**Kick-off: controller for the two-stage photoresist dispense pump**

Our pump customers need an electronics box that runs one pump beside a wafer coating track. The operator enters volumes and rates on a pendant; the track then triggers each dispense. We expect to build 200 a year.

**Pump.** Two stepper motors, two phases each, 1 A a phase; three 24 V valves; two home sensors, a level switch and a pressure sensor. The 24 V load peaks at 2.2 A.

**Mains.** 120 V ±10%, 50/60 Hz, through an IEC 60320 C14 inlet. Draw at most 100 W.

**Connections.** Rear: D-subs for host (9-way male), next controller (9-way female), track (15-way female) and pump (25-way female). Leave places for two more 9-way ports and a keyboard socket (16 mm body, screws 23 mm apart). Front: mini-DIN 8 for the pendant, a power switch, and lamps for ready, reservoir, filter and error.

**Size.** The shelf allows 360 mm wide, 300 mm deep and 125 mm high, without plugs and cords. One person places it at arm's length: 5 kg at most.

**Surroundings.** Room at 5 to 40 °C. Stray solvent reaches the outside, which is wiped with alcohol. No liquid passes through the box.

**Handling loads.** 100 N from a hand leaning on the top, 85 N pushing in the pump plug, 60 N pushing in the mains cord.

**Safety.** With the case closed, no 12 mm finger reaches anything live or turning. Earth pin to case: 0.1 ohm at most. No outside surface above 65 °C.

**Service.** Tracks stay in use for 15 years. Our repair bench must be able to replace individual electronic components, and trained staff must be able to run the unit open.

We are an instrument maker with our own assembly and test. Machine shops, sheet-metal shops, moulders, foundries, printers, board houses and the usual component distributors are all within reach.

# The design

**What the pump and the plugs settle**

The pump takes 24 V × 2.2 A = 53 W. With conversion losses, logic and a fan I expect about 80 W from the mains, so some 27 W stays in the box as heat. Two motors of two phases need four full-bridge drivers.

Four of the rear plugs belong to circuit boards, and the largest is pushed in with 85 N. That force should go into the boards' supports, not into a thin removable panel. The mains must reach a switch at the front from an inlet at the rear, so its wiring needs a fixed route.

**A supply the repair bench can keep alive**

A bought switching module would save most of a transformer's mass. It is also a dense unit that may be unobtainable in 15 years. I choose a 120 VA toroid with 30 V and 9 V windings, two bridge rectifiers and two step-down regulators, all replaceable one by one. The price is 1.3 kg of the 5 kg allowed.

On 108 V mains the 30 V winding peaks at 30 × 0.9 × 1.414 = 38 V, or 36 V after two diodes. I estimate that ripple leaves 32 V at full load; the regulator needs about 28 V. On 132 V it peaks at 47 V, so the regulator is the high-voltage type, since the ordinary one stops at 40 V.

The toroid is 98 mm across and 41 mm high and lies flat on the floor between rubber mats, held by one M6 bolt. The bolt ends 47 mm above the floor and the underside of the cover's top is at 99 mm, so case and bolt cannot form a shorted turn.

**Why three boards are stacked**

Laid flat, all six boards and the transformer need about 87,000 mm². At the brief's limits, less the fan and the switch, the floor offers about 351 × 254 = 89,000 mm². That leaves no room for gaps or wiring.

So the interface, drive and processor boards stack on the right, with undersides 22, 45.6 and 72.2 mm above the floor. The interface board is at the bottom because it carries the D-subs. The drive board's two heat sinks are 23 mm high under a 25 mm gap. The transformer, the mains board and both supply boards share the left.

**Two folded sheets**

A five-sided tub with a flat lid would have a fixed rear wall, and boards whose plugs stick out through that wall cannot drop straight in. I use two U-shapes instead. The base is floor and sides; the cover is front, top and rear. With the cover off, every board goes in from above.

The base is 3 mm 5052 aluminium, 324 × 229 × 105 mm. The same sheet in steel would add about 1.8 kg and break the mass limit. The cover is 1.2 mm 304 stainless, which stands solvent and alcohol without paint and suits the snap-in inlet.

The D-sub shells stand 4.5 mm out through the rear panel, so the cover cannot come straight down. It is tilted about 7°, hooked over them and swung down. One slot, 175.2 × 12.7 mm, serves all four and leaves at least 1.8 mm above and below the shells. Two aluminium rails on the floor take the four cover screws. The front rail sits 0.3 mm back from the panel so that the panel can swing past.

**Getting 27 W out**

The rectifiers and regulators are screwed to the left wall, which is one sheet with the floor and spreads their heat. Their screws pass through slots, because the height at which the parts are soldered varies.

A 60 mm mains fan at the rear draws air in through eight 5 × 55.5 mm slots in each side, near the front, so it crosses the boards and the transformer. At an estimated 10 m³/h the air warms by 27 W / 3.35 W/K = 8 K. Inside the case, the fan would leave at most 19 mm above the 5 V supply board for capacitors, plugs and leads. I put it outside and accept that it projects.

**Keeping the mains away from hands**

The mains board carries fuse and line filter. A clear 1 mm polycarbonate barrier stands 25 mm above it. The fuse holder stays outside the barrier, so the fuse lifts out. A boot covers the inlet's tabs. With the cover off, plain terminals would leave the switch's tabs bare and live, so its two flag terminals must be fully insulated ones, whose housings enclose the tabs; the model gives only their size so far.

The base's anodising insulates, so screws alone cannot earth the case. The inlet's earth goes to a stud welded in the cover, and a separate lead bonds the base at a masked seat.

**Processes for 200 a year**

Moulded or cast cases would need tooling that 200 a year hardly uses. Base and cover are laser cut and folded twice. That asks for an inner radius of at least one sheet thickness and cut-outs clear of the bends. The fan leads' hole comes within 0.2 mm of a bend, so it is drilled afterwards. Blanks for the spare ports come from the cover's sheet. Rails are sawn from bevelled bar, heat sinks from a finned extrusion; both are then drilled and tapped. The barrier is routed, since a laser chars polycarbonate.

Boards are FR4, etched and assembled by a board house. Transformer, fan and guard, switch, lamps, inlet, connectors, standoffs, feet and fasteners are bought.

**Order of assembly**

1. Fit earth screw, feet, standoffs and rails to the base, then bolt down the transformer.
2. Fit the supply boards and screw their power parts to the wall; fit the mains board and barrier.
3. Screw down the interface board with its D-subs, then stack the drive and processor boards, plugging in harnesses on the way.
4. Fit out and wire the cover separately.
5. Lay the cover on its top in front of the base, bolt on the earth bond and plug in its three leads. Turn it over, hook it on and fit four screws.

**Check against the brief**

- **Volume, 200 a year:** met; only the profiles of the heat sinks and rails may need a die.
- **Size:** met. 327 mm wide over the wall screws, 268 mm deep from rocker to fan screws, 113 mm high with feet.
- **Mass:** not shown yet. The modelled parts come to about 4.5 kg of the 5 kg, but with bare boards; capacitors, chokes and line filter have to be added to the sum before release.
- **Mains draw:** met at an estimated 80 W.
- **24 V at 2.2 A on low mains:** to be tested, also at 50 Hz, where the ripple is larger; the estimated margin is 4 V. Transformer and fan must be ordered for both frequencies.
- **Motors, valves and sensors:** provided for, with four bridges and three valve switches; to be tested with a pump.
- **Connections, lamps and spare places:** met.
- **Solvent and alcohol:** stainless and anodised surfaces stand it; lamps, plastic parts and the fan's paint to be tested.
- **Room at 40 °C, surfaces at 65 °C:** to be tested. I estimate under 60 °C at the left wall, but the air flow is itself an estimate.
- **100 N on the top:** in the middle, a 200 mm wide strip sees 100 × 222.6 / 4 / 48 mm³ = 116 MPa, against about 205 MPa yield, and sags about 4 mm. The side edges are free and weaker. The base's walls stand 1.7 mm higher and should catch the hand there; to be tested.
- **85 N on the pump plug:** to be tested. Shared evenly by 14 standoffs it is 6 N each, but those nearest the plug take more.
- **60 N on the inlet:** to be tested; the panel is thin there.
- **12 mm finger, case closed:** met. Side slots are 5 mm wide, guard gaps under 6 mm, and gaps between D-subs at most 5.4 mm.
- **Earth, 0.1 ohm:** to be tested. The wire to the base gives 0.52 m × 21 mΩ/m = 11 mΩ; the joints add to that.
- **Component repair and running open:** single parts can be unsoldered and replaced, but 15 years' supply of the bridge chips and regulators is open; a stock or substitutes must be settled before release. Running open is missed. The barrier's sides are open, so a finger can still get under it, the fan has no guard on its inner side, and the cord and the D-sub plugs must come out before the cover lifts. Before release, the fan must get a second guard, and the whole mains board, fuse included, must be closed in against fingers. Still to be worked out are where the fuse and the two plugs stand, how their leads and a new fuse get into a closed box, and how its side fits the 3.5 mm between board and transformer. The model doesn't have this box yet: it still shows the barrier with open sides and the fuse outside it.

design.py (build123d, millimetres) builds the pieces and their assembly, and ends with product, the parts list, where each made piece names the folder of its shop programs. Its other words: bodies: what moves as one, the first standing still; joins: how the copies of a body hold; joints: a tree, each at 0 in the pose drawn; holds_by: the pair that keeps a setting, or hand, or load; order: each copy with the way it comes from, and how far; show: about six seconds of the product at work; yearly: how many are made in a year; spec: the ratings, loads, sizes and flows of such a product; harnesses: wires and cables with their ends, holds and runs, cut to length. Part 1 of 2:

FILE: design.py
"""Photoresist dispense pump controller: a transformer supply and three stacked boards in a two-piece sheet-metal case."""
from collections import namedtuple
from math import cos, radians, sin

from build123d import *

# A place on a panel or wall is (x or y, height above the base's floor); a place on the floor is (x, y).

# Base
BASE_W, BASE_D, BASE_H, BASE_T = 324, 229, 105, 3
BASE_R = 3  # inner bend radius
BASE_CORNER = 6
VENT_W, VENT_L, VENT_PITCH, VENTS, FIRST_VENT = 5, 55.5, 9.7, 8, (-101.5, 47.2)
BRIDGES = [(96, 35), (60, 35)]  # rectifiers on the left wall: logic, motors
REGULATORS = [(78, 41.4), (42, 41.4)]  # 5 V, 24 V
WALL_SLOT_W, WALL_SLOT_DROP = 4, 6
FOOT_D, FOOT_H, FOOT_SEAT = 17, 8, 4
FEET = [(x, y) for x in (-135, 135) for y in (-86, 86)]
FLOOR, WALL = FOOT_H + BASE_T, BASE_T - BASE_W / 2
NO4_CLEAR, M3_CLEAR, NO6_CLEAR, M4_CLEAR, M6_CLEAR = 3.2, 3.5, 4.2, 4.5, 6.6
NO4, NO4_PITCH, NO6, NO6_PITCH = 2.85, 0.635, 3.5, 0.794  # 4-40 and 6-32 UNC

# Cover, and the rails that it is screwed to
COVER_W, COVER_D, COVER_H, COVER_T, COVER_R, COVER_CORNER = 317.2, 225, 100.3, 1.2, 1.2, 3
COVER_SCREW_X, COVER_SCREW_H = (-81, 81), 7.7
RAIL_L, RAIL_T, RAIL_H, RAIL_SCREW_X, RAIL_THREAD = 178, 6, 15, (-60, 60), 6
RAIL_BEVEL = (2, 5)  # wide and high: leads the cover's edge down
RAIL_OUT, SWING_ROOM = COVER_D / 2 - COVER_T - RAIL_T / 2, 0.3  # the front panel swings down past its rail
RAIL_Y = (SWING_ROOM - RAIL_OUT, RAIL_OUT)

# Front panel
ROW_H, SOCKET_H = 41.6, 29.9
SWITCH, SWITCH_CUT, BEZEL, SWITCH_DEPTH = (-121, ROW_H), (14, 28.6), (17, 30.5), 16  # cut-out and depth
SWITCH_TABS, TAB_L = (0, 10), 8
ROCKER_W, ROCKER_R, ROCKER_ARC, ROCKER_TILT, ROCKER_PIVOT = 9.5, 12, 43, 18, -2
LAMP_PITCH, LAMP_D, LAMP_HOLE, LAMP_DEPTH = 48.3, 7.2, 6.4, 12  # hole and depth
LAMPS = [((i - 1.5) * LAMP_PITCH, ROW_H) for i in range(4)]
PENDANT, PENDANT_HOLE = (121, SOCKET_H), 12.4
PENDANT_EARS, PENDANT_FLANGE, PENDANT_DEPTH = (-11, 11), 1.2, 12  # on two studs behind the panel

# Rear panel. D-subs to IEC 60807-3, by ways: flange width, screw centres, width of the socket's shell
DSUB = {9: (30.8, 25, 16.3), 15: (39.1, 33.3, 24.7), 25: (53, 47, 38.4)}
DSUB_H, DSUB_FLANGE, DSUB_SHELL_H, DSUB_NOSE, DSUB_WALL, DSUB_DEPTH = 12.5, 0.8, 7.9, 5.9, 0.4, 12.3
DSUB_PITCH, DSUB_ROWS, JACK_H = 2.77, 2.84, 6.1
DSUB_SET = -1.4  # flanges, from the panel's outside
DSUB_FOOT, DSUB_FOOT_T = 9.12, 2.5  # its two screw holes and the middle of its pins, behind the flange
DSUB_PADS_Y = COVER_D / 2 + DSUB_SET - DSUB_FOOT
HOST_X, NEXT_X, TRACK_X, PUMP_X = 134, 98.8, 58.5, 7.5
PORT_SCREWS = [(x + side * DSUB[ways][1] / 2, DSUB_PADS_Y)
               for x, ways in ((HOST_X, 9), (TRACK_X, 15), (PUMP_X, 25), (NEXT_X, 9)) for side in (-1, 1)]
JACK_X = [x for x, _ in PORT_SCREWS[:6]]  # the port to the next controller has no jack screws
WINDOW, WINDOW_L, WINDOW_H = (65.2, SOCKET_H), 175.2, 12.7
SPARE_PORTS, PORT_CUT = [(9.5, 64), (9.5, 85)], (21, 11.7)
KEYBOARD, KEYBOARD_D, KEYBOARD_SCREWS = (-113, 76.3), 16.3, 23
INLET, INLET_CUT, INLET_FLANGE, INLET_DEPTH = (-113, 39.6), (27.5, 20), (31, 23), 16  # IEC 60320 C14
INLET_PINS = {"L": (-7, -2), "N": (7, -2), "PE": (0, 2)}
BOOT_STEPS = (8.5, 40, 54)  # its boot's mouth, shoulder and neck, from the panel's outside
BOOT_MOUTH, BOOT_NECK, BOOT_WALL = (26, 18.5), 13, 1.5  # the inlet's body stretches it by 5%
FAN, FAN_W, FAN_T, FAN_PITCH, FAN_FLANGE, FAN_BORE, FAN_HUB = (-58, 61.5), 60, 30, 50, 3, 57, 36
FAN_SCREWS = [(FAN[0] + i * FAN_PITCH / 2, FAN[1] + j * FAN_PITCH / 2) for i in (-1, 1) for j in (-1, 1)]
FAN_LEAD_H, FAN_LEAD_D = 32.2, 3.8  # its sleeved leads pass over the frame
FAN_BUSH, BUSH_HOLE, BUSH_BORE, BUSH_HEAD, BUSH_L = (-61, 95), 5.5, 4.2, 6.8, 8  # their way into the case
GUARD_WIRE, GUARD_RINGS = 1.6, (15.5, 27.3, 39.1, 50.9)

# Transformer, earth points and tie mounts
TOROID, TOROID_D, TOROID_BORE, TOROID_H = (-106.5, -27), 98, 34, 41  # diameter and bore
DISC_D, DISC_T, DISC_DISH, DISC_CONE = 70, 1.2, 9, (32, 38)  # the cone centres the toroid
MAT_BORE, MAT_FREE, MAT_T = 40, 1.8, 1.5  # the centre lock nut squeezes both mats with about 800 N
EARTH_SCREW, EARTH_STUD = (-72, -88), (-140, -15)  # in the floor and under the top
STUD_FLANGE, RING_T, TOOTHED_T, M4_NUT = 1, 0.8, 0.5, 3.2  # weld stud, ring terminal
GROUND_POST = (148, 86)  # this standoff earths the circuit and the D-sub shells
FRONT_TIES, TOP_TIE, TIE_H = [(-LAMP_PITCH, 74), (LAMP_PITCH, 74), (95, 54)], (0, -85), 4  # lamp and pendant leads
TOP_ANCHORS, FRONT_ANCHOR = [(FAN_BUSH[0], 80), (-108, 15), (-122, -62)], (-90, 60)  # mains leads, on weld studs
ANCHOR_ARM, ANCHOR_T = 11, 2.5  # from the tie to the stud; under the nut

# Boards: front left corner, height of the underside, size, relief at that corner, screws
Board = namedtuple("Board", "corner h size relief screws")
PCB_T, LOW_POST, POST, TALL_POST = 1.6, 18, 22, 25
STACK_SCREWS = [(149, -89), (31, -72), (31, 19), (149, 19)]
MAINS = Board((-54, -78), LOW_POST, (60, 103), None, [(x, y) for x in (-49, 1) for y in (-59, 1)])
LOGIC_SUPPLY, MOTOR_SUPPLY = (Board((-157, y - 7), LOW_POST, (115, 35.5), None, [(-139, y + 23.5), (-106, y - 2), (-47, y + 12)])
                              for y, _ in REGULATORS)
INTERFACE = Board((-22, -106), POST, (177, 216), (37, 150), [(148, -101.5), (22, -90), (22, -8), (120, -8), (-14, 86), GROUND_POST])
SUPPLY_SCREWS = LOGIC_SUPPLY.screws + MOTOR_SUPPLY.screws
LOW_POSTS, FLOOR_POSTS = SUPPLY_SCREWS + MAINS.screws, INTERFACE.screws + PORT_SCREWS
DRIVE = Board((25, -95), INTERFACE.h + PCB_T + POST, (130, 140), (111, 17), STACK_SCREWS)
PROCESSOR = Board(DRIVE.corner, DRIVE.h + PCB_T + TALL_POST, (130, 120), DRIVE.relief, STACK_SCREWS)
BARRIER_T, BARRIER_RIM, BARRIER_H = 1, 6, MAINS.h + PCB_T + TALL_POST
WALL_LEADS, PAD_T, TO220_TAB, BRIDGE_T = 6, 0.2, 1.3, 3.5  # pads from the wall, insulator, tab, rectifier
BRIDGE_PITCH, REGULATOR_PITCH, CHIP_PITCH, LEAD_TAIL = 5.08, 1.7, 3.4, 1  # leads, and what they stand out under a board
BRIDGE_DRILL, REGULATOR_DRILL, CHIP_DRILL = 1.6, 1.2, 1.3  # 0.2 or more over the leads' diagonals
SINKS = [(61, -51), (111, -51)]  # middle of the face that takes a motor's two bridge chips
SINK_L, SINK_D, SINK_H, SINK_WEB, SINK_FIN, SINK_PITCH = 46, 24, 23, 4, 2, 9.5
SINK_FEET, CHIP_X, CHIP_HOLE_H = [(-15, -14), (15, -14)], (-11.5, 11.5), 18.3
CHIP_TAB, CHIP_ROWS = 1.6, {4.58: 5, 9.66: 6}  # Multiwatt 11: tab; rows from its back, and their leads
SINK_SCREWS = [(x + dx, y + dy) for x, y in SINKS for dx, dy in SINK_FEET]
DRIVE_RIBBON_X, PORT_RIBBON_X = 96, 127.5

# Pins of the plugs between boards, from pin 1 on
PUMP_PINS = "M1A M1B M1C M1D M2A M2B M2C M2D COIL1 COIL2 COIL3 VALVE_24V GND"
DRIVE_PINS = "GND VALVE3 VALVE2 VALVE1 GND STEP2 GND DIR2 ENABLE2 ENABLE1 DIR1 GND STEP1 +5VD"
PORT_PINS = ("+5V +5V GND HOST_TX HOST_DE HOST_RX PEND_TX PEND_RX GND TRIGGER RECIPE1 RECIPE2 READY BUSY ERROR "
             "HOME1 HOME2 LEVEL PRESSURE GND")
PENDANT_PINS = "PEND_5V GND TXD RXD"
LAMP_PINS = "ANODE1 CATHODE1 ANODE2 CATHODE2 ANODE3 CATHODE3 ANODE4 CATHODE4"

UP = (Align.CENTER, Align.CENTER, Align.MIN)
DOWN = (Align.CENTER, Align.CENTER, Align.MAX)


# ---- Made pieces

def make_base():
    with BuildPart() as base:
        with BuildSketch(Plane.XZ) as section:
            with Locations((0, -BASE_T)):
                Rectangle(BASE_W, BASE_H, align=(Align.CENTER, Align.MIN))
            Rectangle(BASE_W - 2 * BASE_T, BASE_H, align=(Align.CENTER, Align.MIN), mode=Mode.SUBTRACT)
            fillet(section.vertices().group_by(Axis.Y)[1], BASE_R)
            fillet(section.vertices().group_by(Axis.Y)[0], BASE_R + BASE_T)
        extrude(amount=BASE_D / 2, both=True)
        fillet(base.edges().filter_by(Axis.X).group_by(Axis.Z)[-1], BASE_CORNER)
        with BuildSketch(Plane.YZ):  # air inlets, in both walls
            with Locations([(FIRST_VENT[0] + i * VENT_PITCH, FIRST_VENT[1]) for i in range(VENTS)]):
                SlotOverall(VENT_L, VENT_W, rotation=90)
        extrude(amount=BASE_W, both=True, mode=Mode.SUBTRACT)
        with BuildSketch(Plane.YZ.offset(WALL)):  # slots take up the height at which the power parts are soldered
            with Locations([(y, h - WALL_SLOT_DROP / 2) for y, h in BRIDGES + REGULATORS]):
                SlotCenterToCenter(WALL_SLOT_DROP, WALL_SLOT_W, rotation=90)
        extrude(amount=-BASE_T, mode=Mode.SUBTRACT)
        with BuildSketch():  # holes in the floor
            rails = [(x, y) for x in RAIL_SCREW_X for y in RAIL_Y]
            with Locations(FEET + rails + LOW_POSTS + FLOOR_POSTS):
                Circle(M3_CLEAR / 2)
            with Locations(TOROID):
                Circle(M6_CLEAR / 2)
            with Locations(EARTH_SCREW):
                Circle(M4_CLEAR / 2)
        extrude(amount=-BASE_T, mode=Mode.SUBTRACT)
    return base.part


def d_shape(width, height, corner):
    """Outline of a D-sub: flanks at 10 degrees, the wide side up; width is over the sharp corners."""
    with BuildSketch(mode=Mode.PRIVATE) as d:
        Trapezoid(width, height, 80, rotation=180)
        fillet(d.vertices(), corner)
    return d.sketch


def make_cover(drilled=True):
    with BuildPart() as cover:
        with BuildSketch(Plane.YZ) as section:
            Rectangle(COVER_D, COVER_H, align=(Align.CENTER, Align.MIN))
            Rectangle(COVER_D - 2 * COVER_T, COVER_H - COVER_T, align=(Align.CENTER, Align.MIN), mode=Mode.SUBTRACT)
            fillet(section.vertices().group_by(Axis.Y)[1], COVER_R)
            fillet(section.vertices().group_by(Axis.Y)[-1], COVER_R + COVER_T)
        extrude(amount=COVER_W / 2, both=True)
        fillet(cover.edges().filter_by(Axis.Y).group_by(Axis.Z)[0], COVER_CORNER)
        with BuildSketch(Plane.XZ):  # front panel
            with Locations(SWITCH):
                Rectangle(*SWITCH_CUT)
            with Locations(LAMPS):
                Circle(LAMP_HOLE / 2)
            with Locations(PENDANT):
                Circle(PENDANT_HOLE / 2)
            with Locations([(x, COVER_SCREW_H) for x in COVER_SCREW_X]):
                Circle(NO6_CLEAR / 2)
        extrude(amount=COVER_D, mode=Mode.SUBTRACT)
        with BuildSketch(Plane.XZ):  # rear panel
            with Locations(WINDOW):
                SlotOverall(WINDOW_L, WINDOW_H)
            with Locations(SPARE_PORTS):
                add(d_shape(*PORT_CUT, 3.5))
                with GridLocations(DSUB[9][1], 0, 2, 1):
                    Circle(NO4_CLEAR / 2)
            with Locations(KEYBOARD):
                Circle(KEYBOARD_D / 2)
                with GridLocations(KEYBOARD_SCREWS, 0, 2, 1):
                    Circle(NO4_CLEAR / 2)
            with Locations(INLET):
                RectangleRounded(*INLET_CUT, 2)
            with Locations(FAN):
                Circle(FAN_BORE / 2)
            if drilled:  # close to the bend, so made after it
                with Locations(FAN_BUSH):
                    Circle(BUSH_HOLE / 2)
            with Locations(FAN_SCREWS + [(x, COVER_SCREW_H) for x in COVER_SCREW_X]):
                Circle(NO6_CLEAR / 2)
        extrude(amount=-COVER_D, mode=Mode.SUBTRACT)
    return cover.part


def make_cover_rail():
    with BuildPart() as rail:
        with BuildSketch(Plane.YZ):
            Polygon((0, 0), (RAIL_T / 2, 0), (RAIL_T / 2, RAIL_H - RAIL_BEVEL[1]), (RAIL_T / 2 - RAIL_BEVEL[0], RAIL_H), (0, RAIL_H), align=None)
            mirror(about=Plane.YZ)
        extrude(amount=RAIL_L / 2, both=True)
        with Locations([(x, 0) for x in RAIL_SCREW_X]):  # blind, so that it goes on only this way up
            Hole(1.5, RAIL_THREAD)
            Hole(1.25, RAIL_THREAD + 2)
        with Locations(Plane.XZ), Locations([(x, COVER_SCREW_H) for x in COVER_SCREW_X]):
            Hole(NO6 / 2)
    return rail.part


def blank(screws, height):
    """Plate behind a spare port."""
    with BuildPart() as plate:
        with BuildSketch():
            RectangleRounded(screws + 10, height + 4, 2)
            with GridLocations(screws, 0, 2, 1):
                Circle(M3_CLEAR / 2, mode=Mode.SUBTRACT)
        extrude(amount=-COVER_T)
    return plate.part


def make_port_blank():
    return blank(DSUB[9][1], PORT_CUT[1])


def make_keyboard_blank():
    return blank(KEYBOARD_SCREWS, KEYBOARD_D)


def make_heat_sink():
    with BuildPart() as sink:
        with BuildSketch(Plane.YZ) as section:  # fins lie along the draught from the side vents
            Rectangle(SINK_D, SINK_H, align=(Align.MAX, Align.MIN))
            with Locations([(-SINK_WEB, SINK_WEB + i * SINK_PITCH) for i in range(2)]):
                Rectangle(SINK_D, SINK_PITCH - SINK_FIN, align=(Align.MAX, Align.MIN), mode=Mode.SUBTRACT)
            fillet(section.vertices(), 0.6)
        extrude(amount=SINK_L / 2, both=True)
        with Locations(SINK_FEET):
            Cylinder(1.5, SINK_WEB, align=UP, mode=Mode.SUBTRACT)
        with Locations(Plane.XZ), Locations([(x, CHIP_HOLE_H) for x in CHIP_X]):
            Hole(1.5)
    return sink.part


def make_mains_barrier():
    span = Vector(MAINS.screws[-1]) - Vector(MAINS.screws[0])
    with BuildPart() as barrier:
        with BuildSketch(), Locations(span / 2):
            RectangleRounded(span.X + 2 * BARRIER_RIM, span.Y + 2 * BARRIER_RIM, 3)
            with GridLocations(span.X, span.Y, 2, 2):
                Circle(M3_CLEAR / 2, mode=Mode.SUBTRACT)
        extrude(amount=BARRIER_T)
    return barrier.part


def bare_board(board, *holes):
    """holes: (diameter, places), beside those for the board's own screws."""
    with BuildPart() as pcb:
        with BuildSketch() as outline:
            Rectangle(*board.size, align=Align.MIN)
            if board.relief:
                Rectangle(*board.relief, align=Align.MIN, mode=Mode.SUBTRACT)
            fillet(outline.vertices(), 2)
            for d, places in ((M3_CLEAR, board.screws), *holes):
                with Locations([Vector(p) - Vector(board.corner) for p in places]):
                    Circle(d / 2, mode=Mode.SUBTRACT)
        extrude(amount=PCB_T)
    return pcb.part


def make_mains_board():
    return bare_board(MAINS)


def row(count, pitch, middle=0):
    return [middle + (i - (count - 1) / 2) * pitch for i in range(count)]


def bare_supply(board, bridge, regulator):
    return bare_board(board, (BRIDGE_DRILL, [(WALL + WALL_LEADS, y) for y in row(4, BRIDGE_PITCH, bridge[0])]),
                      (REGULATOR_DRILL, [(WALL + WALL_LEADS, y) for y in row(5, REGULATOR_PITCH, regulator[0])]))


def make_logic_supply_board():
    return bare_supply(LOGIC_SUPPLY, BRIDGES[0], REGULATORS[0])


def make_motor_supply_board():
    return bare_supply(MOTOR_SUPPLY, BRIDGES[1], REGULATORS[1])


def make_interface_board():
    return bare_board(INTERFACE, (M3_CLEAR, STACK_SCREWS), (NO4_CLEAR, PORT_SCREWS))


def make_drive_board():
    leads = [(u, y + PAD_T + z) for x, y in SINKS for dx in CHIP_X for z, count in CHIP_ROWS.items() for u in row(count, CHIP_PITCH, x + dx)]
    return bare_board(DRIVE, (M3_CLEAR, SINK_SCREWS), (CHIP_DRILL, leads))


def make_processor_board():
    return bare_board(PROCESSOR)


# ---- Bought fasteners

def make_pan_screw(d, length, head=5.6, height=2.4):
    with BuildPart() as screw:
        Cylinder(head / 2, height, align=UP)
        fillet(screw.edges().sort_by(Axis.Z)[-1], 0.6 * height)
        for turn in (0, 90):  # cross recess
            with BuildSketch(Plane.XZ.rotated((0, 0, turn))):
                Polygon((-0.3 * head, height), (0, 0.2 * height), (0.3 * head, height), align=None)
            extrude(amount=0.4, both=True, mode=Mode.SUBTRACT)
        Cylinder(d / 2, length, align=DOWN)
    return screw.part


def make_button_screw(d, length, head, height, key):
    with BuildPart() as screw:
        with BuildSketch(Plane.XZ):
            with BuildLine():
                side = Polyline((0.62 * key, height), (0, height), (0, -length), (d / 2, -length), (d / 2, 0),
                                (head / 2, 0), (head / 2, 0.15 * height))
                RadiusArc(side @ 0, side @ 1, 0.55 * head)
            make_face()
        revolve()
        with BuildSketch(Plane.XY.offset(height)):
            RegularPolygon(key / 2, 6, major_radius=False)
        extrude(amount=-0.7 * height, mode=Mode.SUBTRACT)
    return screw.part


def make_nut(d, flats, height):
    with BuildPart() as nut:
        with BuildSketch():
            RegularPolygon(flats / 2, 6, major_radius=False)
            Circle(d / 2, mode=Mode.SUBTRACT)
        extrude(amount=height)
    return nut.part


def make_lock_nut(d, flats, height):
    with BuildPart() as nut:
        Cylinder(0.47 * flats, height, align=UP)
        fillet(nut.edges().sort_by(Axis.Z)[-1], 0.4)
        add(make_nut(d, flats, 0.8 * d))
        Hole(d / 2)
    return nut.part


def make_washer(bore, d, height):
    with BuildPart() as washer:
        Cylinder(d / 2, height, align=UP)
        Hole(bore / 2)
    return washer.part


def make_tall_standoff():
    with BuildPart() as standoff:
        add(make_nut(3, 5.5, TALL_POST))
        with Locations((0, 0, -6)):
            Cylinder(1.5, TALL_POST, align=UP)
    return standoff.part


def make_weld_stud(d, length):
    with BuildPart() as stud:
        Cylinder(d / 2, length, align=UP)
        Cylinder(d / 2 + 0.75, STUD_FLANGE, align=UP)
    return stud.part


def make_jack_screw():
    with BuildPart() as jack:
        with BuildSketch():  # captive toothed washer
            Circle(2.6)
            with PolarLocations(2.7, 10):
                Rectangle(1.6, 1.1)
        extrude(amount=0.6)
        add(make_nut(NO4, 4.75, JACK_H))
        with Locations((0, 0, 1)):
            Cylinder(NO4 / 2, 6, align=DOWN)
    return jack.part


def make_foot():
    with BuildPart() as foot:
        Cone(FOOT_D / 2, FOOT_D / 2 - 0.5, FOOT_H, align=UP)
        fillet(foot.edges().sort_by(Axis.Z)[-1], 1)
        with Locations((0, 0, FOOT_H)):
            CounterBoreHole(M3_CLEAR / 2, 3.5, FOOT_H - FOOT_SEAT)
    return foot.part


def make_tie_mount():
    with BuildPart() as mount:
        Box(13, 13, 1.2, align=UP)
        Box(7, 5, TIE_H, align=UP)
        with Locations((0, 0, 1.2)):
            Box(3.4, 5, 1.6, align=UP, mode=Mode.SUBTRACT)
    return mount.part


def make_tie_anchor():
    with BuildPart() as anchor:
        add(make_tie_mount())
        with Locations((0, ANCHOR_ARM)):
            Box(9, 10, ANCHOR_T, align=UP)
            Hole(NO4_CLEAR / 2)
            Hole(2.4, STUD_FLANGE + 0.1)
    return anchor.part


# ---- Bought panel parts: the panel's outside is z = 0, y is up

def snap_wings(half_width, reach, width):
    """Two wedges that spring out behind the cover's sheet."""
    with BuildPart(mode=Mode.PRIVATE) as wings:
        with BuildSketch(Plane.XZ):
            Polygon((half_width - 0.6, -COVER_T), (half_width - 0.6, -8), (half_width + reach, -COVER_T), align=None)
            mirror(about=Plane.YZ)
        extrude(amount=width / 2, both=True)
    return wings.part


def make_switch_housing():
    with BuildPart() as housing:
        with BuildSketch(Plane.YZ):  # the bezel falls away toward both ends
            Polygon((0, 0), (BEZEL[1] / 2, 0), (BEZEL[1] / 2, 1.4), (ROCKER_R, 3), (0, 3), align=None)
            mirror(about=Plane.YZ)
        extrude(amount=BEZEL[0] / 2, both=True)
        fillet(housing.edges().filter_by(Axis.Z), 0.6)
        Box(SWITCH_CUT[0] - 0.3, SWITCH_CUT[1] - 0.3, SWITCH_DEPTH, align=DOWN)
        add(snap_wings(SWITCH_CUT[1] / 2, 0.6, 6), rotation=(0, 0, 90))
        with Locations((0, 0, ROCKER_PIVOT)):  # well and pivot seats
            Cylinder(ROCKER_R + 0.2, ROCKER_W + 0.4, rotation=(0, 90, 0), mode=Mode.SUBTRACT)
            Cylinder(1.05, ROCKER_W + 2.2, rotation=(0, 90, 0), mode=Mode.SUBTRACT)
        with Locations([(0, y, -SWITCH_DEPTH) for y in SWITCH_TABS]):
            Box(6.3, 0.8, TAB_L, align=DOWN)
    return housing.part


def make_switch_rocker():
    y, z = ROCKER_R * sin(radians(ROCKER_ARC)), ROCKER_R * cos(radians(ROCKER_ARC))
    with BuildPart() as rocker:
        with BuildSketch(Plane.YZ):
            with BuildLine():
                ThreePointArc((-y, z), (0, z - 1.2), (y, z))
                ThreePointArc((y, z), (0, -ROCKER_R), (-y, z))
            make_face()
        extrude(amount=ROCKER_W / 2, both=True)
        fillet(rocker.edges(), 0.6)
        Cylinder(1, ROCKER_W + 2, rotation=(0, 90, 0))
    return rocker.part


def make_lamp():
    with BuildPart() as lamp:
        Cylinder(LAMP_D / 2, 2.8, align=UP)
        fillet(lamp.edges().sort_by(Axis.Z)[-1], 2)
        Cylinder(LAMP_HOLE / 2 - 0.1, LAMP_DEPTH, align=DOWN)
        add(snap_wings(LAMP_HOLE / 2, 0.35, 2))
    return lamp.part


def make_lead_bush():
    with BuildPart() as bush:
        Cylinder(BUSH_HEAD / 2, 1, align=UP)
        Cylinder(BUSH_HOLE / 2 - 0.05, BUSH_L, align=DOWN)
        add(snap_wings(BUSH_HOLE / 2, 0.35, 2))
        Hole(BUSH_BORE / 2)
        fillet(bush.faces().sort_by(Axis.Z)[-1].edges(), 0.5)
    return bush.part


def make_pendant_shell():
    with BuildPart() as shell:  # about the face of its flange
        with BuildSketch():
            SlotCenterPoint((0, 0), (PENDANT_EARS[1], 0), 8)
            Circle(6)
            with Locations([(x, 0) for x in PENDANT_EARS]):
                Circle(M3_CLEAR / 2, mode=Mode.SUBTRACT)
        extrude(amount=-PENDANT_FLANGE)
        with Locations((0, 0, STUD_FLANGE)):
            Cylinder(5.8, PENDANT_DEPTH - 1, align=DOWN)
        fillet(shell.edges().sort_by(Axis.Z)[-1], 0.5)
        Hole(4.85)  # takes the 9.5 shell of a mini-DIN plug
    return shell.part


def make_pendant_insert():
    with BuildPart() as insert:
        Cylinder(4.35, PENDANT_DEPTH, align=DOWN)
        with Locations((0, 0, -8)):
            Cylinder(4.85, PENDANT_DEPTH - 8, align=DOWN)
        with BuildSketch():  # mini-DIN 8: contacts and three keyways
            with Locations((-2.2, 2), (0, 2), (2.2, 2), (-2.6, 0), (0.5, 0), (2.6, 0), (-1.1, -2.1), (1.1, -2.1)):
                Circle(0.5)
            with Locations([Rot(0, 0, angle) * Pos(4.2, 0) for angle in (90, 215, 325)]):
                Rectangle(1, 1.4)
        extrude(amount=-7, mode=Mode.SUBTRACT)
    return insert.part


def make_inlet():
    with BuildPart() as inlet:
        with BuildSketch():
            RectangleRounded(*INLET_FLANGE, 5)
        extrude(amount=3)
        with BuildSketch():
            RectangleRounded(INLET_CUT[0] - 0.4, INLET_CUT[1] - 0.4, 2.3)
        extrude(amount=-INLET_DEPTH)
        add(snap_wings(INLET_CUT[0] / 2, 0.7, 8))
        with BuildSketch(Plane.XY.offset(3)) as mouth:
            Rectangle(24.6, 16.6)
            chamfer(mouth.vertices().group_by(Axis.Y)[-1], 5)
            fillet(mouth.vertices(), 2)
        extrude(amount=-16.5, mode=Mode.SUBTRACT)
        with Locations([(x, y, -INLET_DEPTH) for x, y in INLET_PINS.values()]):
            Box(2, 4, INLET_DEPTH + 1.5, align=UP)
            Box(0.8, 6.3, TAB_L, align=DOWN)
    return inlet.part


def make_inlet_boot():
    with BuildPart() as boot:
        for grow, mode in ((BOOT_WALL, Mode.ADD), (0, Mode.SUBTRACT)):
            with BuildSketch(*[Plane.XY.offset(-z) for z in BOOT_STEPS[:2]]):
                RectangleRounded(BOOT_MOUTH[0] + 2 * grow, BOOT_MOUTH[1] + 2 * grow, 1.8 + grow)
            with BuildSketch(Plane.XY.offset(-BOOT_STEPS[2])):
                RectangleRounded(BOOT_NECK + 2 * grow, BOOT_NECK + 2 * grow, 5 + grow)
            loft(ruled=True, mode=mode)
    return boot.part


def dsub_outline(ways, grow=0):
    """The outside of a socket's shell, grown all round."""
    return d_shape(DSUB[ways][2] + 1 + 2.4 * grow, DSUB_SHELL_H + 2 * grow, 2.6 + grow)


def dsub_contacts(ways):
    rows = ((ways // 2 + 1, DSUB_ROWS / 2), (ways // 2, -DSUB_ROWS / 2))
    return [(x, y) for count, y in rows for x in row(count, DSUB_PITCH)]


def make_dsub_shell(ways, male=False):
    grow = DSUB_WALL + 0.2 if male else 0
    with BuildPart() as shell:
        with BuildSketch():
            RectangleRounded(DSUB[ways][0], DSUB_H, 1)
            with GridLocations(DSUB[ways][1], 0, 2, 1):
                Circle(NO4_CLEAR / 2, mode=Mode.SUBTRACT)
            with Locations((0, -DSUB_H / 2)), GridLocations(DSUB[ways][0], 0, 2, 1):
                RectangleRounded(10, 2.2, 0.8, mode=Mode.SUBTRACT)
        extrude(amount=-DSUB_FLANGE)
        extrude(dsub_outline(ways, grow), DSUB_NOSE, dir=(0, 0, 1))
        extrude(dsub_outline(ways, grow - DSUB_WALL), DSUB_NOSE, both=True, mode=Mode.SUBTRACT)
    return shell.part


def dsub_nose(ways):
    with BuildPart(mode=Mode.PRIVATE) as nose:
        with BuildSketch(Plane.XY.offset(-DSUB_FLANGE)):
            add(dsub_outline(ways, -DSUB_WALL))
            with Locations(dsub_contacts(ways)):
                Circle(0.65, mode=Mode.SUBTRACT)
        extrude(amount=DSUB_FLANGE + DSUB_NOSE)
    return nose.part


def make_dsub_body(ways, male=False):
    half = SOCKET_H - INTERFACE.h - PCB_T
    with BuildPart() as body:
        with Locations((0, 0, -DSUB_FLANGE)):
            Box(DSUB[ways][0], 2 * half, DSUB_DEPTH - DSUB_FLANGE, align=DOWN)
            with GridLocations(DSUB[ways][1], 0, 2, 1):
                Hole(NO4 / 2, 6)
        with Locations(Pos(0, DSUB_FOOT_T - half, -DSUB_FOOT) * Rot(-90, 0, 0)), GridLocations(DSUB[ways][1], 0, 2, 1):
            Box(6.6, 6.6, 2 * half, align=UP, mode=Mode.SUBTRACT)  # leaves a foot at each end
            Hole(NO4_CLEAR / 2)
        if male:
            with Locations([(x, y, -DSUB_FLANGE) for x, y in dsub_contacts(ways)]):
                Cylinder(0.5, DSUB_NOSE, align=UP)
        else:
            add(dsub_nose(ways))
    return body.part


def make_host_plug():
    with BuildPart() as plug:
        with Locations((0, 0, -DSUB_FLANGE)):
            Box(18.5, 10.4, 12.7, align=DOWN)
        with Locations(plug.faces().sort_by(Axis.Z)[0].center()), GridLocations(16, 0, 2, 1):
            Box(1.2, 7, 6, mode=Mode.SUBTRACT)  # latch windows of the strain relief
        for root, crest in ((4, 7.6), (-4, -5.8)):  # the ribbon folds out and back under the strain relief
            with BuildLine(Plane.YZ) as fold:
                ThreePointArc((root, -1.6), (crest, -6), (root, -10.8))
            with BuildSketch(Plane(fold.line @ 0, x_dir=(1, 0, 0), z_dir=fold.line % 0)):
                Rectangle(10.2, 0.5)
                with GridLocations(1.27, 0, 9, 1):
                    Circle(0.5)
            sweep()
        add(dsub_nose(9))
    return plug.part


def make_fan_frame():
    top, bush = FAN_W / 2, (FAN[0] - FAN_BUSH[0], FAN_BUSH[1] - FAN[1])
    with BuildPart() as frame:
        with BuildSketch(Plane.XY, Plane.XY.offset(FAN_T - FAN_FLANGE)):
            RectangleRounded(FAN_W, FAN_W, 4)
            with GridLocations(FAN_PITCH, FAN_PITCH, 2, 2):
                Circle(NO6_CLEAR / 2, mode=Mode.SUBTRACT)
        extrude(amount=FAN_FLANGE)
        Cylinder(top - 0.2, FAN_T, align=UP)
        with Locations((16, top - 4.5, FAN_T / 2)):  # earth boss
            Cylinder(3, 8, rotation=(90, 0, 0))
        Hole(FAN_BORE / 2)
        with BuildSketch(Plane.XY.offset(FAN_T)):  # motor plate on three struts
            Circle(FAN_HUB / 2)
            with PolarLocations((FAN_HUB + FAN_BORE) / 4, 3, 90):
                Rectangle((FAN_BORE - FAN_HUB) / 2 + 1, 5)
            Rectangle(7.5, top, align=(Align.CENTER, Align.MIN))
        extrude(amount=-FAN_FLANGE)
        with Locations((0, 0, FAN_T)):  # bearing tube
            Cylinder(4, 20, align=DOWN)
        with Locations((0, FAN_HUB / 2, FAN_T)):  # the leads lie in a channel of the upper strut, and leave by a notch in the flange
            Box(FAN_LEAD_D + 0.8, top, FAN_LEAD_D + 0.8, align=(Align.CENTER, Align.MIN, Align.MAX), mode=Mode.SUBTRACT)
        with BuildLine() as lead:  # their sleeve stays clear of the other flange, and is unbroken until it is through the bush
            FilletPolyline(*[(0, y, FAN_T - 1.5) for y in (FAN_HUB / 2 - 1, FAN_LEAD_H)], *[(*bush, z) for z in (FAN_T / 2, -BUSH_L - 1)], radius=3)
        with BuildSketch(Plane(lead.line @ 0, z_dir=lead.line % 0)):
            Circle(FAN_LEAD_D / 2)
        sweep()
    return frame.part


def make_fan_rotor():
    with BuildPart() as rotor:
        with Locations((0, 0, FAN_T / 2 + 1)), PolarLocations(FAN_HUB / 2 + 3, 5):
            Box(14, 20, 1, rotation=(40, 0, 0))
        Cylinder(FAN_BORE / 2 - 1, FAN_T, align=UP, mode=Mode.INTERSECT)
        with Locations((0, 0, FAN_T - FAN_FLANGE - 0.5)):
            Cylinder(FAN_HUB / 2, 23, align=DOWN)
            Hole(4.05, 16.6)
    return rotor.part


def make_fan_guard():
    wire, eye, corner = GUARD_WIRE / 2, 2.9, FAN_PITCH / 2
    with BuildPart() as guard:
        with Locations((0, 0, 2 * wire)):
            for d in GUARD_RINGS:
                Torus(d / 2, wire - 0.05)
        with BuildSketch(), GridLocations(FAN_PITCH, FAN_PITCH, 2, 2):
            Circle(eye + wire + 0.3)
            Circle(eye - wire, mode=Mode.SUBTRACT)
        extrude(amount=GUARD_WIRE)
        fillet(guard.edges(Select.LAST).filter_by(GeomType.CIRCLE), 0.6)
        for side in (-1, 1):  # two V-shaped ribs, cranked down to the eyes
            leg = [(corner - 2.6, side * (corner - 2.6), wire + 0.05), (corner - 6, side * (corner - 6), 3.5 * wire)]
            with BuildLine() as rib:
                FilletPolyline(*leg, (0, side * 0.8, 3.5 * wire), *[(-x, y, z) for x, y, z in leg[::-1]], radius=3)
            with BuildSketch(Plane(rib.line @ 0, z_dir=rib.line % 0)):
                Circle(wire - 0.05)
            sweep()
    return guard.part


# ---- Bought power parts

def make_transformer():
    with BuildPart() as toroid:
        add(make_washer(TOROID_BORE, TOROID_D, TOROID_H))
        fillet(toroid.edges().filter_by(GeomType.CIRCLE), 7)
    return toroid.part


def make_dished_washer():
    under = [(M6_CLEAR / 2, -DISC_DISH), (DISC_CONE[0] / 2, -DISC_DISH), (DISC_CONE[1] / 2, 0), (DISC_D / 2, 0)]
    with BuildPart() as disc:
        with BuildSketch(Plane.XZ):
            inner = [(r - 0.7 * DISC_T * on_cone, z + DISC_T) for (r, z), on_cone in zip(under, (0, 1, 1, 0))]
            Polygon(*under, *inner[::-1], align=None)
        revolve()
    return disc.part


def cranked_leads(places, width, thickness, start, board_y, pads_z):
    """Leads of a part on the wall, from (y, z) under its body through its supply board."""
    with BuildPart(mode=Mode.PRIVATE) as leads:
        with BuildSketch(*[Plane.YZ.offset(x) for x in places]):
            with BuildLine():
                FilletPolyline(start, (board_y + 3.6, start[1]), (board_y + 1, pads_z), (board_y - PCB_T - LEAD_TAIL, pads_z), radius=0.6)
            trace(line_width=thickness)
        extrude(amount=width / 2, both=True)
    return leads.part


def make_rectifier():
    with BuildPart() as bridge:  # GBU case, about its screw hole
        with BuildSketch() as case:
            with Locations((0, -1.6)):
                Rectangle(22, 18.5)
            chamfer(case.vertices().sort_by_distance((-20, 20))[0], 3)  # marks the + lead, which is toward the front
            Circle(1.8, mode=Mode.SUBTRACT)
        extrude(amount=BRIDGE_T)
        add(cranked_leads(row(4, BRIDGE_PITCH), 1.3, 0.5, (-10, 2.4), LOW_POST + PCB_T - BRIDGES[0][1], WALL_LEADS))
    return bridge.part


def make_regulator():
    with BuildPart() as regulator:  # TO-220 case, about its screw hole
        with Locations((0, -5)):
            Box(10, 15.6, TO220_TAB, align=UP)
        with Locations((0, -8.3)):
            Box(10, 9, 4.5, align=UP)
        Hole(1.9)
        add(cranked_leads(row(5, REGULATOR_PITCH), 0.9, 0.4, (-12, 2.7), LOW_POST + PCB_T - REGULATORS[0][1], WALL_LEADS - PAD_T))
    return regulator.part


def make_motor_bridge():
    with BuildPart() as chip:  # Multiwatt 11 case, about its screw hole
        with Locations((0, -5.5)):
            Box(20, 17, CHIP_TAB, align=UP)
        with Locations((0, -8.7)):
            Box(20, 10.6, 5, align=UP)
        Hole(1.9)
        for z, count in CHIP_ROWS.items():
            with Locations((0, 5 - CHIP_HOLE_H, z)), GridLocations(CHIP_PITCH, 0, count, 1):
                Box(0.9, 5 + PCB_T + LEAD_TAIL, 0.5, align=(Align.CENTER, Align.MAX, Align.CENTER))
        with Locations((0, 4.75 - CHIP_HOLE_H, 7.2)), GridLocations(CHIP_PITCH, 0, 6, 1):
            Box(0.9, 0.5, 5)
    return chip.part


def make_insulating_pad(width):
    with BuildPart() as pad:
        with Locations((0, -5)):
            Box(width, 19, PAD_T, align=UP)
        Hole(1.55)
    return pad.part


def make_insulating_bush():
    with BuildPart() as bush:
        Cylinder(3.1, 1, align=UP)
        Cylinder(1.85, TO220_TAB - 0.1, align=DOWN)
        Hole(1.55)
    return bush.part


# ---- Places

def front(x, h, out=0):
    return Plane((x, -COVER_D / 2 - out, FLOOR + h), x_dir=(1, 0, 0), z_dir=(0, -1, 0)).location


def rear(x, h, out=0):
    return Plane((x, COVER_D / 2 + out, FLOOR + h), x_dir=(-1, 0, 0), z_dir=(0, 1, 0)).location


def wall(y, h, inward=0):
    return Plane((WALL + inward, y, FLOOR + h), x_dir=(0, 1, 0), z_dir=(1, 0, 0)).location


def level(x, y, h=0):
    return Pos(x, y, FLOOR + h)

FLIP = Rot(0, 180, 0)
CEILING, DISC_H = COVER_H - COVER_T, TOROID_H + 2 * MAT_T
TIES = [front(*p, -COVER_T) * FLIP for p in FRONT_TIES] + [level(*TOP_TIE, CEILING) * Rot(0, 180, 90)]
ANCHORS = [level(*p, CEILING) * Rot(0, 180, 90) for p in TOP_ANCHORS] + [front(*FRONT_ANCHOR, -COVER_T) * FLIP]
PENDANT_STUDS = [front(PENDANT[0] + x, SOCKET_H, -COVER_T) * FLIP for x in PENDANT_EARS]
# A first nut locks the earth screw, or seats on the stud's flange. Rings lie between nuts, under a toothed washer:
# on the floor the bond; under the top the inlet's by itself, then the bond's and the fan's
EARTH_STEP = TOOTHED_T + M4_NUT + RING_T
EARTH_SEATS = ([level(*EARTH_SCREW, h) for h in (0, EARTH_STEP)]
               + [level(*EARTH_STUD, CEILING - STUD_FLANGE - M4_NUT - h) * FLIP for h in (RING_T, EARTH_STEP + 2 * RING_T)])
BLANK_SCREWS = [(x + side * span / 2, h) for (x, h), span in [(port, DSUB[9][1]) for port in SPARE_PORTS] + [(KEYBOARD, KEYBOARD_SCREWS)]
                for side in (-1, 1)]
CHIP_SEATS = [rear(x + dx, DRIVE.h + PCB_T + CHIP_HOLE_H, y - COVER_D / 2) for x, y in SINKS for dx in CHIP_X]

if __name__ == "__main__":
    m3x6, m3x8, m3x12 = (make_pan_screw(3, length) for length in (6, 8, 12))
    m3_nut, m4_nut, m3_stud, bush = make_lock_nut(3, 5.5, 4), make_nut(4, 7, M4_NUT), make_weld_stud(3, 8), make_insulating_bush()
    rail, port_blank, sink, foot, lamp = make_cover_rail(), make_port_blank(), make_heat_sink(), make_foot(), make_lamp()
    standoff, low_standoff, tall_standoff = make_nut(3, 5.5, POST), make_nut(3, 5.5, LOW_POST), make_tall_standoff()
    rectifier, regulator, motor_bridge = make_rectifier(), make_regulator(), make_motor_bridge()
    shell9, jack, tie_mount = make_dsub_shell(9), make_jack_screw(), make_tie_mount()
    cover_screw, fan_screw = make_button_screw(NO6, 7.9, 6.6, 1.9, 2), make_pan_screw(NO6, 38.1, 6.8, 2.5)
    assembly = Compound(children=[
        level(0, 0) * make_base(),  # Base-1
        *[level(*p, -BASE_T) * FLIP * foot for p in FEET],  # Foot
        *[level(*p, -BASE_T - FOOT_SEAT) * FLIP * m3x12 for p in FEET],  # Foot screw
        *[level(*p) * m3_nut for p in FEET],  # Foot nut
        *[level(0, y) * rail for y in RAIL_Y],  # Cover rail
        *[level(x, y, -BASE_T) * FLIP * m3x8 for x in RAIL_SCREW_X for y in RAIL_Y],  # Rail screw
        level(*EARTH_SCREW, -BASE_T) * FLIP * make_pan_screw(4, 16, 8, 3.1),  # Earth screw-1
        *[seat * make_washer(4.3, 8, TOOTHED_T) for seat in EARTH_SEATS],  # Earth washer
        *[seat * Pos(0, 0, TOOTHED_T) * m4_nut for seat in EARTH_SEATS],  # Earth nut
        *[level(*p) * low_standoff for p in LOW_POSTS],  # Low standoff
        *[level(*p) * standoff for p in FLOOR_POSTS],  # Floor standoff
        *[level(*p, -BASE_T) * FLIP * m3x8 for p in LOW_POSTS + FLOOR_POSTS],  # Floor screw
        *[level(*TOROID, h) * make_washer(MAT_BORE, DISC_D, MAT_FREE) for h in (0, DISC_H - MAT_FREE)],  # Transformer mat
        level(*TOROID, MAT_T) * make_transformer(),  # Transformer-1
        level(*TOROID, DISC_H) * make_dished_washer(),  # Dished washer-1
        level(*TOROID, -BASE_T) * FLIP * make_button_screw(6, 50, 10.5, 3.3, 4),  # Centre bolt-1
        level(*TOROID, DISC_H - DISC_DISH + DISC_T) * make_lock_nut(6, 10, 7),  # Centre nut-1
        level(*LOGIC_SUPPLY.corner, LOW_POST) * make_logic_supply_board(),  # Logic supply board-1
        level(*MOTOR_SUPPLY.corner, LOW_POST) * make_motor_supply_board(),  # Motor supply board-1
        wall(*BRIDGES[0]) * rectifier,  # Logic rectifier-1
        wall(*BRIDGES[1]) * rectifier,  # Drive rectifier-1
        wall(*REGULATORS[0], PAD_T) * regulator,  # Logic regulator-1
        wall(*REGULATORS[1], PAD_T) * regulator,  # Drive regulator-1
        *[wall(*p) * make_insulating_pad(13) for p in REGULATORS],  # Regulator pad
        *[wall(*p, PAD_T + TO220_TAB) * bush for p in REGULATORS],  # Insulating bush
        *[wall(*p, -BASE_T) * FLIP * make_washer(3.2, 9.5, 0.8) for p in BRIDGES + REGULATORS],  # Wall washer
        *[wall(*p, -BASE_T - 0.8) * FLIP * m3x12 for p in BRIDGES + REGULATORS],  # Wall screw
        *[wall(*p, BRIDGE_T) * m3_nut for p in BRIDGES],  # Wall nut
        *[wall(*p, PAD_T + TO220_TAB + 1) * m3_nut for p in REGULATORS],  # Wall nut
        *[level(*p, LOW_POST + PCB_T) * m3x6 for p in SUPPLY_SCREWS],  # Supply screw
        level(*MAINS.corner, MAINS.h) * make_mains_board(),  # Mains board-1
        *[level(*p, MAINS.h + PCB_T) * tall_standoff for p in MAINS.screws],  # Barrier standoff
        level(*MAINS.screws[0], BARRIER_H) * make_mains_barrier(),  # Mains barrier-1
        *[level(*p, BARRIER_H + BARRIER_T) * m3x6 for p in MAINS.screws],  # Barrier screw
        level(*INTERFACE.corner, INTERFACE.h) * make_interface_board(),  # Interface board-1
        rear(HOST_X, SOCKET_H, DSUB_SET) * make_dsub_body(9, male=True),  # Host connector-1
        rear(HOST_X, SOCKET_H, DSUB_SET) * make_dsub_shell(9, male=True),  # Host shell-1
        rear(NEXT_X, SOCKET_H, DSUB_SET) * make_dsub_body(9),  # Next connector-1
        rear(NEXT_X, SOCKET_H, DSUB_SET) * shell9,  # Next shell-1
        rear(TRACK_X, SOCKET_H, DSUB_SET) * make_dsub_body(15),  # Track connector-1
        rear(TRACK_X, SOCKET_H, DSUB_SET) * make_dsub_shell(15),  # Track shell-1
        rear(PUMP_X, SOCKET_H, DSUB_SET) * make_dsub_body(25),  # Pump connector-1
        rear(PUMP_X, SOCKET_H, DSUB_SET) * make_dsub_shell(25),  # Pump shell-1
        *[rear(x, SOCKET_H, DSUB_SET) * jack for x in JACK_X],  # Jack screw
        *[level(*p, INTERFACE.h + PCB_T) * m3x6 for p in INTERFACE.screws],  # Interface screw
        *[level(*p, INTERFACE.h + PCB_T + DSUB_FOOT_T) * m3x12 for p in PORT_SCREWS],  # Port screw
        *[level(*p, INTERFACE.h + PCB_T) * standoff for p in STACK_SCREWS],  # Drive standoff
        *[level(*p, INTERFACE.h) * FLIP * m3x6 for p in STACK_SCREWS],  # Stack screw
        level(*DRIVE.corner, DRIVE.h) * make_drive_board(),  # Drive board-1
        *[level(*p, DRIVE.h + PCB_T) * sink for p in SINKS],  # Heat sink
        *[level(*p, DRIVE.h) * FLIP * m3x6 for p in SINK_SCREWS],  # Sink screw
        *[seat * make_insulating_pad(22) for seat in CHIP_SEATS],  # Chip pad
        *[seat * Pos(0, 0, PAD_T) * motor_bridge for seat in CHIP_SEATS],  # Bridge chip
        *[seat * Pos(0, 0, PAD_T + CHIP_TAB) * bush for seat in CHIP_SEATS],  # Insulating bush
        *[seat * Pos(0, 0, PAD_T + CHIP_TAB + 1) * m3x8 for seat in CHIP_SEATS],  # Chip screw
        *[level(*p, DRIVE.h + PCB_T) * tall_standoff for p in STACK_SCREWS],  # Processor standoff
        level(*PROCESSOR.corner, PROCESSOR.h) * make_processor_board(),  # Processor board-1
        *[level(*p, PROCESSOR.h + PCB_T) * m3x6 for p in STACK_SCREWS],  # Processor screw
        level(0, 0) * make_cover(),  # Cover-1
        *[panel(x, COVER_SCREW_H) * cover_screw for panel in (front, rear) for x in COVER_SCREW_X],  # Cover screw
        level(*EARTH_STUD, CEILING) * FLIP * make_weld_stud(4, 20),  # Cover earth stud-1
        level(*EARTH_STUD, CEILING - STUD_FLANGE) * FLIP * m4_nut,  # Seat nut-1
        *[place * tie_mount for place in TIES],  # Tie mount
        *[place * make_tie_anchor() for place in ANCHORS],  # Tie anchor
        *[place * Pos(0, ANCHOR_ARM) * m3_stud for place in ANCHORS],  # Weld stud
        *[place * Pos(0, ANCHOR_ARM, ANCHOR_T) * m3_nut for place in ANCHORS],  # Anchor nut
        front(*SWITCH) * make_switch_housing(),  # Power switch-1
        front(*SWITCH, ROCKER_PIVOT) * Rot(ROCKER_TILT, 0, 0) * make_switch_rocker(),  # Switch rocker-1
        front(*LAMPS[0]) * lamp,  # Green LED-1
        *[front(*p) * lamp for p in LAMPS[1:]],  # Red LED
        *[place * m3_stud for place in PENDANT_STUDS],  # Weld stud
        front(*PENDANT, -COVER_T - STUD_FLANGE) * make_pendant_shell(),  # Pendant shell-1
        front(*PENDANT, -COVER_T) * make_pendant_insert(),  # Pendant socket-1
        *[place * Pos(0, 0, STUD_FLANGE + PENDANT_FLANGE) * m3_nut for place in PENDANT_STUDS],  # Pendant nut
        rear(*INLET) * make_inlet(),  # Mains inlet-1
        rear(*INLET) * make_inlet_boot(),  # Inlet boot-1
        *[rear(*p, -COVER_T) * port_blank for p in SPARE_PORTS],  # Port blank
        rear(*KEYBOARD, -COVER_T) * make_keyboard_blank(),  # Keyboard blank-1
        *[rear(*p) * m3x8 for p in BLANK_SCREWS],  # Blank screw
        *[rear(*p, -2 * COVER_T) * FLIP * m3_nut for p in BLANK_SCREWS],  # Blank nut
        rear(*FAN_BUSH) * make_lead_bush(),  # Lead bush-1
        rear(*FAN) * make_fan_frame(),  # Fan frame-1
        rear(*FAN) * make_fan_rotor(),  # Fan rotor-1
        rear(*FAN, FAN_T) * make_fan_guard(),  # Finger guard-1
        *[rear(*p, FAN_T + GUARD_WIRE) * fan_screw for p in FAN_SCREWS],  # Fan screw
        *[rear(*p, -COVER_T) * FLIP * make_nut(NO6, 7.9, 3.5) for p in FAN_SCREWS],  # Fan nut
        rear(HOST_X, SOCKET_H, DSUB_SET + JACK_H) * FLIP * make_host_plug(),  # Host plug-1
        rear(HOST_X, SOCKET_H, DSUB_SET + JACK_H) * FLIP * shell9,  # Host plug shell-1
        *[rear(x, SOCKET_H, DSUB_SET + JACK_H + DSUB_FLANGE) * make_pan_screw(NO4, 4.8, 5.4, 2) for x in JACK_X[:2]],  # Plug screw
    ])


# ---- Product

X, Y, Z, LEFT, FORE, BELOW = [1, 0, 0], [0, 1, 0], [0, 0, 1], [-1, 0, 0], [0, -1, 0], [0, 0, -1]
PORTS = {"Host": "9-way male", "Next": "9-way female", "Track": "15-way female", "Pump": "25-way female"}
WALL_PARTS = {"Logic supply board-1": ["Logic rectifier-1", "Logic regulator-1"],
              "Motor supply board-1": ["Drive rectifier-1", "Drive regulator-1"]}
LEDS = ["Green LED-1", "Red LED-1", "Red LED-2", "Red LED-3"]


def copies(name, last, first=1):
    return [f"{name}-{i}" for i in range(first, last + 1)]


def put(names, way=Z, travel=110):
    return {"put": [names] if isinstance(names, str) else names, "from": way, "travel": travel}


def made(folder, material, finish):
    return {"folder": folder, "material": material, "finish": finish}


def bought(name, material, finish, grams, *threads):
    return {"bought": name, "material": material, "finish": finish, "grams": grams, "threads": list(threads)}


def thread(male, d, pitch, start, end, x=0):
    return {"male": male, "d": d, "pitch": pitch, "from": [x, 0, start], "to": [x, 0, end]}


def spacer(length):
    return bought(f"hexagon standoff M3 x {length}, female-female, 5.5 across flats, brass", "brass", "brass", 0.18 * length,
                  thread(False, 3, 0.5, 0, length / 2), thread(False, 3, 0.5, length, length / 2))


def at(place, x=0, y=0):
    return list((place * Pos(x, y)).position)


pieces = {
    "Base": made("base", "aluminium 5052-H32", "black anodised"),
    "Cover": made("cover", "stainless steel 304", "stainless steel"),
    "Cover rail": made("cover_rail", "aluminium 6061-T6", "aluminium"),
    "Port blank": made("port_blank", "stainless steel 304", "stainless steel"),
    "Keyboard blank": made("keyboard_blank", "stainless steel 304", "stainless steel"),
    "Heat sink": made("heat_sink", "aluminium 6063-T6", "black anodised"),
    "Mains barrier": made("mains_barrier", "PC V0", "clear"),
    **{f"{name} board": made(f"{name} board".lower().replace(" ", "_"), "FR4", "green plastic")
       for name in ("Mains", "Logic supply", "Motor supply", "Interface", "Drive", "Processor")},
    **{f"{name} screw": {"bought": "ISO7045 M3x6"} for name in ("Supply", "Barrier", "Interface", "Stack", "Sink", "Processor")},
    **{f"{name} screw": {"bought": "ISO7045 M3x8"} for name in ("Floor", "Rail", "Chip", "Blank")},
    **{f"{name} screw": {"bought": "ISO7045 M3x12"} for name in ("Foot", "Port", "Wall")},
    **{f"{name} nut": {"bought": "ISO10511 M3"} for name in ("Foot", "Wall", "Blank", "Anchor", "Pendant")},
    "Centre bolt": {"bought": "ISO7380 M6x50"},
    "Centre nut": {"bought": "ISO7040 M6"},
    "Earth screw": {"bought": "ISO7045 M4x16"},
    **{f"{name} nut": {"bought": "ISO4032 M4"} for name in ("Seat", "Earth")},
    "Earth washer": bought("toothed lock washer DIN 6798 A M4", "stainless steel 304", "stainless steel", 0.1),
    "Cover earth stud": bought("weld stud M4 x 20, ISO 13918 PT, A2", "stainless steel 304", "stainless steel", 2, thread(True, 4, 0.7, 1.5, 20)),
    "Weld stud": bought("weld stud M3 x 8, ISO 13918 PT, A2", "stainless steel 304", "stainless steel", 0.5, thread(True, 3, 0.5, 2, 8)),
    "Wall washer": bought("flat washer 3.2 x 9.5 x 0.8", "stainless steel 304", "stainless steel", 0.4),
    "Cover screw": bought("button head socket screw 6-32 x 5/16", "stainless steel 304", "stainless steel", 1, thread(True, NO6, NO6_PITCH, 0, -7.9)),
    "Fan screw": bought("pan head screw 6-32 x 1-1/2", "stainless steel 304", "stainless steel", 3, thread(True, NO6, NO6_PITCH, 0, -38.1)),
    "Fan nut": bought("lock nut 6-32 with toothed washer", "stainless steel 304", "stainless steel", 1, thread(False, NO6, NO6_PITCH, 0, 3.5)),
    "Plug screw": bought("pan head screw 4-40 x 3/16", "stainless steel 304", "stainless steel", 0.5, thread(True, NO4, NO4_PITCH, 0, -4.8)),
    "Jack screw": bought("jack screw 4-40 with toothed washer", "zinc steel", "zinc steel", 1,
                         thread(True, NO4, NO4_PITCH, 0, -5), thread(False, NO4, NO4_PITCH, JACK_H, 1)),
    "Low standoff": spacer(LOW_POST),
    "Floor standoff": spacer(POST),
    "Drive standoff": spacer(POST),
    **{f"{name} standoff": bought("stacking standoff M3 x 25, male-female, brass", "brass", "brass", 5.6,
                                  thread(True, 3, 0.5, -0.75, -6), thread(False, 3, 0.5, TALL_POST, TALL_POST - 6))
       for name in ("Barrier", "Processor")},
    "Foot": bought("rubber foot 17 x 8 with steel washer, screw hole M3, 6 kg", "rubber", "black rubber", 2),
    "Tie mount": bought("self-adhesive cable tie mount 13 x 13", "PA6", "white plastic", 0.4),
    "Tie anchor": bought("cable tie mount for an M3 weld stud", "PA6", "white plastic", 0.6),
    "Lead bush": bought("nylon snap bushing, hole 5.5, bore 4.2", "PA6", "black plastic", 0.1),
    "Power switch": bought("rocker switch 30.5 x 17, 1-pole, 16 A 125 V", "pa66", "black plastic", 6),
    "Switch rocker": bought("rocker switch 30.5 x 17, 1-pole, 16 A 125 V", "pa66", "#c8403a plastic", 2),
    "Green LED": bought("snap-in panel LED 6.4 mm with leads, green, 2 V 20 mA", "PC", "#0a8a55 plastic", 1),
    "Red LED": bought("snap-in panel LED 6.4 mm with leads, red, 2 V 20 mA", "PC", "#8f1d24 plastic", 1),
    "Pendant shell": bought("mini-DIN 8 panel socket, two-hole flange", "brass", "nickel", 4),
    "Pendant socket": bought("mini-DIN 8 panel socket, two-hole flange", "PBT-GF30 V0", "black plastic", 1),
    "Mains inlet": bought("IEC appliance inlet C14, 10 A, snap-in, 1.2 mm panel", "pa6", "black plastic", 11),
    "Inlet boot": bought("push-on insulating boot for a snap-in C14", "TPE", "black rubber", 4),
    # the frame includes the motor and the start of its sleeved leads
    "Fan frame": bought("mains axial fan 60 x 60 x 30, 115 V 4.5 W, 15 m3/h, with earth lead", "die-cast aluminium", "black paint", 90),
    "Fan rotor": bought("mains axial fan 60 x 60 x 30, 115 V 4.5 W, 15 m3/h, with earth lead", "PBT-GF30 V0", "black plastic", 40),
    "Finger guard": bought("wire finger guard 60 mm", "mild steel S235", "chrome", 10),
    "Host plug": bought("D-sub 9-way female ribbon plug with strain relief", "PBT-GF30 V0", "#a4a8aa plastic", 4),
    "Host plug shell": bought("D-sub 9-way female ribbon plug with strain relief", "steel DC01", "nickel", 2),
    # an iron core, copper windings and a polyester wrap
    "Transformer": bought("toroidal transformer 120 VA, 120 V to 30 V 3.7 A and 9 V 0.8 A, with thermal fuse", "copper", "#d9c7ae plastic", 1300),
    "Transformer mat": bought("neoprene mounting washer 70 x 1.8", "rubber CR", "black rubber", 6),
    "Dished washer": bought("dished mounting washer 70 mm", "zinc steel", "zinc steel", 36),
    **{f"{name} rectifier": bought("bridge rectifier GBU4J", "epoxy", "black plastic", 4) for name in ("Logic", "Drive")},
    **{f"{name} regulator": bought("step-down regulator LM2576HVT-ADJ, TO-220", "epoxy", "black plastic", 2) for name in ("Logic", "Drive")},
